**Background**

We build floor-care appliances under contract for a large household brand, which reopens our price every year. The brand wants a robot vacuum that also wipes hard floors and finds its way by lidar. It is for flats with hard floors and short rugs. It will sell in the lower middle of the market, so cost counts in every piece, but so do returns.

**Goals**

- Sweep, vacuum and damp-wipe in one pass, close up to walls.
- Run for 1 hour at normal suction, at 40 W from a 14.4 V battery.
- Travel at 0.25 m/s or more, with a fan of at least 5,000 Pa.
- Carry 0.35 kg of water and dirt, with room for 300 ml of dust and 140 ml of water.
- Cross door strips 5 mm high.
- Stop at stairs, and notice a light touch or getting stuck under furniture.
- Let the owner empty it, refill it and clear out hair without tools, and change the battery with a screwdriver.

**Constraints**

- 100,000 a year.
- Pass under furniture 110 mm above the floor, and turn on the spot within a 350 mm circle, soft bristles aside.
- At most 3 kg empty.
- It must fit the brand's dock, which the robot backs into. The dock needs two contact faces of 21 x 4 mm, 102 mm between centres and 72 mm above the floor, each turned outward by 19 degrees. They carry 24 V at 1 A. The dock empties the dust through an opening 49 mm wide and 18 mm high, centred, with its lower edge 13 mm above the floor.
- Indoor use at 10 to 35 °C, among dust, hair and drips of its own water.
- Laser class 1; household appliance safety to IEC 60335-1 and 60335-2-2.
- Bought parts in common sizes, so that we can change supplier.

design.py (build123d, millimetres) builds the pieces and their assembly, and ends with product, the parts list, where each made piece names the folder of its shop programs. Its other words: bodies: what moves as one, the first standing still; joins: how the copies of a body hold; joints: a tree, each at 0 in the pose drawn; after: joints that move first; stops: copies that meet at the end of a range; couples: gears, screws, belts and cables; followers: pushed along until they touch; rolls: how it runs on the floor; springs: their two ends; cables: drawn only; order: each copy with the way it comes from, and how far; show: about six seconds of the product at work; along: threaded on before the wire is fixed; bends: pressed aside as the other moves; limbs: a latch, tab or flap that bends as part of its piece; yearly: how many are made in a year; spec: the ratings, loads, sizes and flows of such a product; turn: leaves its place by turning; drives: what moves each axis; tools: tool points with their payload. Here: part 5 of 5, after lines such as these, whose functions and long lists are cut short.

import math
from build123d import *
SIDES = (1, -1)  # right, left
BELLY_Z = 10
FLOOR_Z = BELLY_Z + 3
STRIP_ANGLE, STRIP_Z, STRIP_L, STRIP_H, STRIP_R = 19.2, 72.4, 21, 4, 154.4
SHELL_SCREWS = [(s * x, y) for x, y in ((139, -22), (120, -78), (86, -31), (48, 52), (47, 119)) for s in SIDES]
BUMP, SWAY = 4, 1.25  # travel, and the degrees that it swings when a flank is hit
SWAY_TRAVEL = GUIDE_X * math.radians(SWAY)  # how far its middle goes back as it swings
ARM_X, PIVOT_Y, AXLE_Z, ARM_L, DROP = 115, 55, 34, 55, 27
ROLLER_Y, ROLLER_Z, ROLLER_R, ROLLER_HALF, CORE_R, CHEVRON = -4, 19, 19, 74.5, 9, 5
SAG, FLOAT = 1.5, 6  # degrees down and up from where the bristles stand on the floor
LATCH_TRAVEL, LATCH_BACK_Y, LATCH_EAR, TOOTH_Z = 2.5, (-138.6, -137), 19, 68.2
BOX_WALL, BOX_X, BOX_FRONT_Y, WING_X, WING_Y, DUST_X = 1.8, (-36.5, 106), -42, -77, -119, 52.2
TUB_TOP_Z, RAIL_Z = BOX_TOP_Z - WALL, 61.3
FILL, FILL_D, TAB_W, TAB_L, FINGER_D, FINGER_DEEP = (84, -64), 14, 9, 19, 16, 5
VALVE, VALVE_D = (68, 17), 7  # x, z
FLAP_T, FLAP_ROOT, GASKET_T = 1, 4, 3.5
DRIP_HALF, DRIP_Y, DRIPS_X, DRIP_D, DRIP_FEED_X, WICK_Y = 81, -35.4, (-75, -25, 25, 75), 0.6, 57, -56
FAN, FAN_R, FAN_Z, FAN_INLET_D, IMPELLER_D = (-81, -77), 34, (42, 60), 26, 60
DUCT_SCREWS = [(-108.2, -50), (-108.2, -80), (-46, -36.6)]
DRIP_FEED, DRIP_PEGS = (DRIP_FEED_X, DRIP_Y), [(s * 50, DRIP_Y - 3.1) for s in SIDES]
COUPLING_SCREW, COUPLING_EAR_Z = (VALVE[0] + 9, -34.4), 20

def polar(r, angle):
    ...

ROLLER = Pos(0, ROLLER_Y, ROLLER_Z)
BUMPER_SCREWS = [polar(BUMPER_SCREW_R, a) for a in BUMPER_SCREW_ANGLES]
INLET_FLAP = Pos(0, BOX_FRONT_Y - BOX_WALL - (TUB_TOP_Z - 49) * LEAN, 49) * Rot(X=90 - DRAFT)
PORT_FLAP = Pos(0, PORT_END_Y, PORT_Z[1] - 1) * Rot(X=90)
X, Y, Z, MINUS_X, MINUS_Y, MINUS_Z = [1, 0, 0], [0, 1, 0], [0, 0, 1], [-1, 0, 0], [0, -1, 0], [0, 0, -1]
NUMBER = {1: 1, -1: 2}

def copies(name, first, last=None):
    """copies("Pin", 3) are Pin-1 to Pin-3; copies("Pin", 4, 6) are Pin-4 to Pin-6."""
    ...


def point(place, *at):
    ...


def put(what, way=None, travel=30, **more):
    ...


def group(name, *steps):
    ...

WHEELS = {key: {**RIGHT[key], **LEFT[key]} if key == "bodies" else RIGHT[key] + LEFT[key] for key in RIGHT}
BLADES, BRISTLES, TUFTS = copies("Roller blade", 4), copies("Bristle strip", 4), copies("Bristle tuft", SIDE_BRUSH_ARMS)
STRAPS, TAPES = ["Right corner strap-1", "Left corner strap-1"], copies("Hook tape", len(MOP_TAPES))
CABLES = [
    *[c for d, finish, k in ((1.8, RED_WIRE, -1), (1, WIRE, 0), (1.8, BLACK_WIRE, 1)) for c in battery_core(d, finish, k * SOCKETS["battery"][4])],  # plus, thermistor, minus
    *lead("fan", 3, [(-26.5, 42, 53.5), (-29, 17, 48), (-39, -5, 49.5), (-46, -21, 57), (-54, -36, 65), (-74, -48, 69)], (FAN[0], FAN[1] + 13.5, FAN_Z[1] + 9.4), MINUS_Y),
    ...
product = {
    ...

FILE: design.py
    "limbs": [*[{"name": name, "of": flap, "box": [[-30, -30, -1], [30, -FLAP_ROOT, 2]], "at": point(place, 0, -FLAP_ROOT, 0), "axis": MINUS_X, "range": [0, 60]}
                for name, flap, place in (("inlet flap", "Inlet flap-1", INLET_FLAP), ("port flap", "Port flap-1", PORT_FLAP))]],
    "tools": [{"on": "Box-1", "at": [sum(BOX_X) / 2, -90, AXLE_Z], "payload_kg": 0.35}],  # water and dirt
    "bends": [["Bumper leaf-1", "Bumper-1"], ["Bellows-1", "Brush deck-1"]],
    "rolls": {"along": Y, "wheels": [["right wheel", "Tyre-1"], ["left wheel", "Tyre-2"], ["caster roller", "Caster roller-1"]]},
    # Supply rails
    #   VBAT    14.4 V (12 to 16.8), 7.4 A peak, from the pack through fuse F1 (10 A); socket "battery" (10 A), with the pack's thermistor
    #   VDOCK   24 V, 1 A, from the charging strips through fuse F2; socket "charge". The charger U1 holds 1 A by its shunt, then 16.8 V, and needs no controller
    #   VMOT    VBAT behind the switch Q1 (45 A, 0.4 W at the peak), 6.8 A peak: wheels, brushes and fan
    #   VLOGIC  the higher of VBAT and VDOCK, so that the dock wakes a robot whose pack is flat
    #   +5V     1.5 A, from the step-down converter U3, which the power key, the dock or U2 enables; off, the board takes under 0.1 mA;  +3V3  0.5 A, from the regulator U4
    # Loads, their driver or input on the main board, and their socket
    #   wheel motors, 1.1 A peak each   H-bridges U5 and U6, which limit the current and brake by reversing   "right wheel", "left wheel"
    #   wheel encoders, drop switches   inputs of the controller U2                                          the same sockets
    #   brush motor, 2 A peak           MOSFET Q7; U2 limits the current by its shunt, for plug and gears     "brush"
    #   side brush motor, 0.5 A         MOSFET Q8; its shunt shows U2 a jam                                  "side brush"
    #   fan, 2.1 A                      its own driver, with speed input and tacho output                    "fan"
    #   lidar link and motor, 0.4 A     MOSFETs Q4 and Q9 on +5V; ranges go to the mapping computer A1       "lidar"
    #   code ring, cap switch           inputs of U2                                                         the same socket
    #   pump, 0.2 A                     MOSFET Q10 on +5V                                                    "pump"
    #   speaker                         amplifier U7                                                         "speaker"
    #   cliff, wall and bump sensors    inputs of U2                                                         "right flank", "left flank", "right front", "left front"
    #   box sensor, dock receivers      inputs of U2                                                         "box", "dock"
    # Stop: there is no emergency stop. The power key, a dropped wheel, a jam or a missing box makes U2 open Q1, which cuts wheels, brushes and fan, and Q4, Q9 and Q10.
    # Thrust over 6 N a wheel swings its arm down, as on a sill: U2 then eases off, and stops only if the wheel stays down.
    # At a cliff or a bump Q1 stays shut and the bridges brake: 15 mm from full speed and 3 mm of delay, where the front sensors lead the caster by 21.
    # U2 lets the robot back only over floor that it has crossed on the same run, and then holds it to 0.15 m/s for 50 mm. At a sill it backs off 80 mm and takes a run.
    # The controller pulses the 12 V motors to 12.7 V at most. Each cable begins in a keyed plug, which isn't drawn
    "cables": CABLES,
    "order": [
        put("Chassis-1"),
        put(copies("Cliff sensor", 4), Z), put(["Switch case-3", "Switch lever-3"], Z), put(["Switch case-4", "Switch lever-4"], Z), put(copies("Switch screw", 3, 4), Z),
        put(["Bumper leaf-1", "Speaker-1", "Water pump-1", "Water coupling-1", "Battery socket-1", "Duct gasket-1"], Z, 60), put("Pump clamp-1", Z), put("Drip bar-1", MINUS_Z),
        put([*copies("Leaf screw", 2), "Coupling screw-1", "Pump screw-1", "Contacts screw-1"], Z, 60),
        group("brush drive", put("Brush gear case-1"), put(["Drive bush-1", *copies("Gear pin", 5, 6)], MINUS_X), put(["Brush motor-1", "Brush motor shaft-1"], X),
              put(copies("Brush motor screw", 2), MINUS_X), put(["Brush pinion-1", "Drive gear-1"], MINUS_X), put("First gear-3", MINUS_X), put("Idler gear-1", MINUS_X),
              put("Brush gear cover-1", MINUS_X), put("Gear cover screw-1", MINUS_X)),
        group("roller", put("Roller core-1"), put("Roller socket-1", MINUS_X), put("Roller plug-1", X), put("Roller pin-1", X), put("Bearing cap-1", X),
              put(BLADES[:2], Z), put(BLADES[2:], MINUS_Z), put(BRISTLES[:2], MINUS_Y), put(BRISTLES[2:], Y)),
        # the user takes the roller out and in by swinging its right end down by 8 degrees, with the drive in place
        group("deck", put("Brush deck-1"), put("Felt washer-1", path=[[5, 0, 0], [0, 0, -40]]), put("@roller", MINUS_Z, 45), put("@brush drive", MINUS_X, 50), put(copies("Gear case screw", 2), MINUS_X), put("Bellows-1", MINUS_Y)),
        *WHEELS["order"],
        put("@deck", Z, 70), put(copies("Pivot cap", 2), path=[[0, 0, 4], [0, 12, 0], [0, 0, 60]]), put(copies("Pivot screw", 2), Z, 60), put("Box sensor-1", Z),
        put(["Side gearmotor-1", "Side output shaft-1"], Z, 60), put(copies("Gearmotor screw", 3), Z), put("Wall sensor-1", Z), put("Sensor screw-1", Z),
        group("duct", put("Fan duct-1"), put("Filter gasket-1", X), put("Fan gasket-1", Z)), put("@duct", Z, 60), put(copies("Duct screw", len(DUCT_SCREWS)), Z, 60),
        put(["Fan case-1", "Fan impeller-1"], Z), put(copies("Fan screw", 3), Z),
        group("board", put("Main board-1"), put(["Key switch-1", "Key plunger-1"], Z), put(["Key switch-2", "Key plunger-2"], Z)),
        put("@board", Z), put("Board shield-1", Z), put(copies("Board screw", 4), Z),
        group("dust lid", put("Dust lid-1"), put("Lid seal-1", MINUS_Z)), group("cartridge", put("Filter-1"), put("Filter seal-1", MINUS_X)),
        group("bin", put("Box-1"), put("Port flap-1", MINUS_Y), put("Inlet flap-1", path=[[0, -5, 0], [0, 0, 40]]), put(["Check valve-1", "Inlet gasket-1"], Y), put("Latch spring-1", Z, 40), put("Latch-1", Z, 40),
              put("Tank cover-1", Z), put("Fill plug-1", Z), put("@cartridge", Z, 60), put("@dust lid", Z)),
        put("@bin", MINUS_Y, 130),
        group("head", put("Turntable-1"), put("Ranging head-1", Z), put(copies("Rotor screw", 2), MINUS_Z), put("Rotor cover-1", Z), put(copies("Rotor screw", 3, 5), MINUS_Z)),
        group("link", put("Lidar link board-1"), put(["Key switch-3", "Key plunger-3"], Z)),
        group("scanner", put("Lidar base-1"), put(["Lidar bearing outer ring-1", "Lidar bearing inner ring-1"], MINUS_Z), put(copies("Bearing washer", 2), MINUS_Z),
              put(copies("Bearing screw", 2), MINUS_Z), put(["Lidar motor-1", "Lidar motor shaft-1"], MINUS_Z),
              put(copies("Lidar motor screw", 2), Z), put("Lidar pulley-1", Z), put("@head", Z), put("Lidar belt-1", in_place="wound"),  # it is stretched on
              put("@link", MINUS_Z), put(copies("Link screw", 2), MINUS_Z)),
        group("window", put("Rear window-1"), *[put(f"Charging strip-{NUMBER[s]}", [*polar(1, s * STRIP_ANGLE + 90), 0]) for s in SIDES]),
        group("top", put("Upper shell-1"), put(copies("Key", 2), Z), put("Lid-1", Z), put("Centre panel-1", Z), put(copies("Lid screw", 9), MINUS_Z),
              put("Turret cap-1", MINUS_Z, 45), put("Cap disc-1", Z), put("@scanner", MINUS_Z, 45), put(copies("Lidar screw", 4), MINUS_Z),
              put(copies("Dock receiver", 2), MINUS_Z), put("@window", MINUS_Y)),
        put("@top", Z, 70), put(copies("Shell screw", len(SHELL_SCREWS)), MINUS_Z, 60),
        group("fender", put("Bumper-1"), put("Rubbing strip-1", Y)), put("@fender", Y, 160), put("Bumper retainer-1", MINUS_Z), put(copies("Bumper screw", len(BUMPER_SCREWS)), MINUS_Z),
        put("Battery plug-1", MINUS_Z, 45), put("Battery-1", MINUS_Z, 55), group("hatch", put("Battery cover-1"), put("Battery pad-1", Z)), put("@hatch", MINUS_Z), put(copies("Battery screw", 3), MINUS_Z),
        group("guard", put("Brush guard-1"), put("Floor lip-1", Z)), put("@guard", MINUS_Z),
        group("swivel", put("Caster fork-1"), put("Caster stem-1", Z), put("Caster ring-1", Z), put("Caster roller-1", MINUS_Z), put("Caster pin-1", X)), put("@swivel", MINUS_Z, 45),
        put("Side brush ring-1", MINUS_Z), group("whisk", put("Side brush hub-1"), put(TUFTS, MINUS_Z)), put("@whisk", MINUS_Z),
        group("cloth", put("Mop cloth-1"), put("Loop backing-1", Z), put("Cloth binding-1", Z), put(STRAPS, Z)),
        group("mop", put("Mop plate-1"), put("Mop roller-1", MINUS_Y), put("Mop pin-1", X), put(TAPES, MINUS_Z), put("@cloth", Y, 120)), put("@mop", MINUS_Z),
    ],
    "show": [
        {"move": {"lidar": 360, "side brush": 240, "main brush": 360, "fan": 720}, "seconds": 1, "steady": True},
        {"move": {"roll": 250, "lidar": 1440, "side brush": 960, "main brush": 1800, "fan": 3600}, "seconds": 2.5, "steady": True},
        {"move": {"bumper.slide": BUMP, "deck": FLOAT}, "seconds": 0.3}, {"move": {"bumper.slide": round(SWAY_TRAVEL, 2), "bumper.turn": -SWAY}, "seconds": 0.3},
        {"move": {"roll": 0, "bumper.slide": 0, "bumper.turn": 0, "deck": 0, "lidar": 2160, "side brush": 1440, "main brush": 2880, "fan": 5760}, "seconds": 1.6},
        {"move": {"latch": LATCH_TRAVEL}, "seconds": 0.3}, {"move": {"box": 80}, "seconds": 0.8}, {"move": {"box": 0}, "seconds": 0.7}, {"move": {"latch": 0}, "seconds": 0.2},
    ],
    # It takes 40 W at normal suction; at full suction 57 W, for 48 minutes.
    "spec": {"grams": 2600, "volts": 14.4, "watts": 40, "run_hours": 1,
             "flows": [{"of": "air", "in": point(ROLLER, 0, *polar(ROLLER_R - 4, 225)), "out": [FAN[0] - 44, FAN[1] + 26, sum(FAN_Z) / 2], "open": {"inlet flap": 60}},
                       {"of": "water", "bar": 0.1, "in": [*FILL, TUB_TOP_Z - 8], "out": [VALVE[0], -35.4, COUPLING_EAR_Z + 7], "bore": 1.5},
                       {"of": "water", "bar": 0.02, "in": [*DRIP_FEED, FLOOR_Z + 5], "out": [DRIPS_X[0], DRIP_Y, BELLY_Z - 1]}]},
}
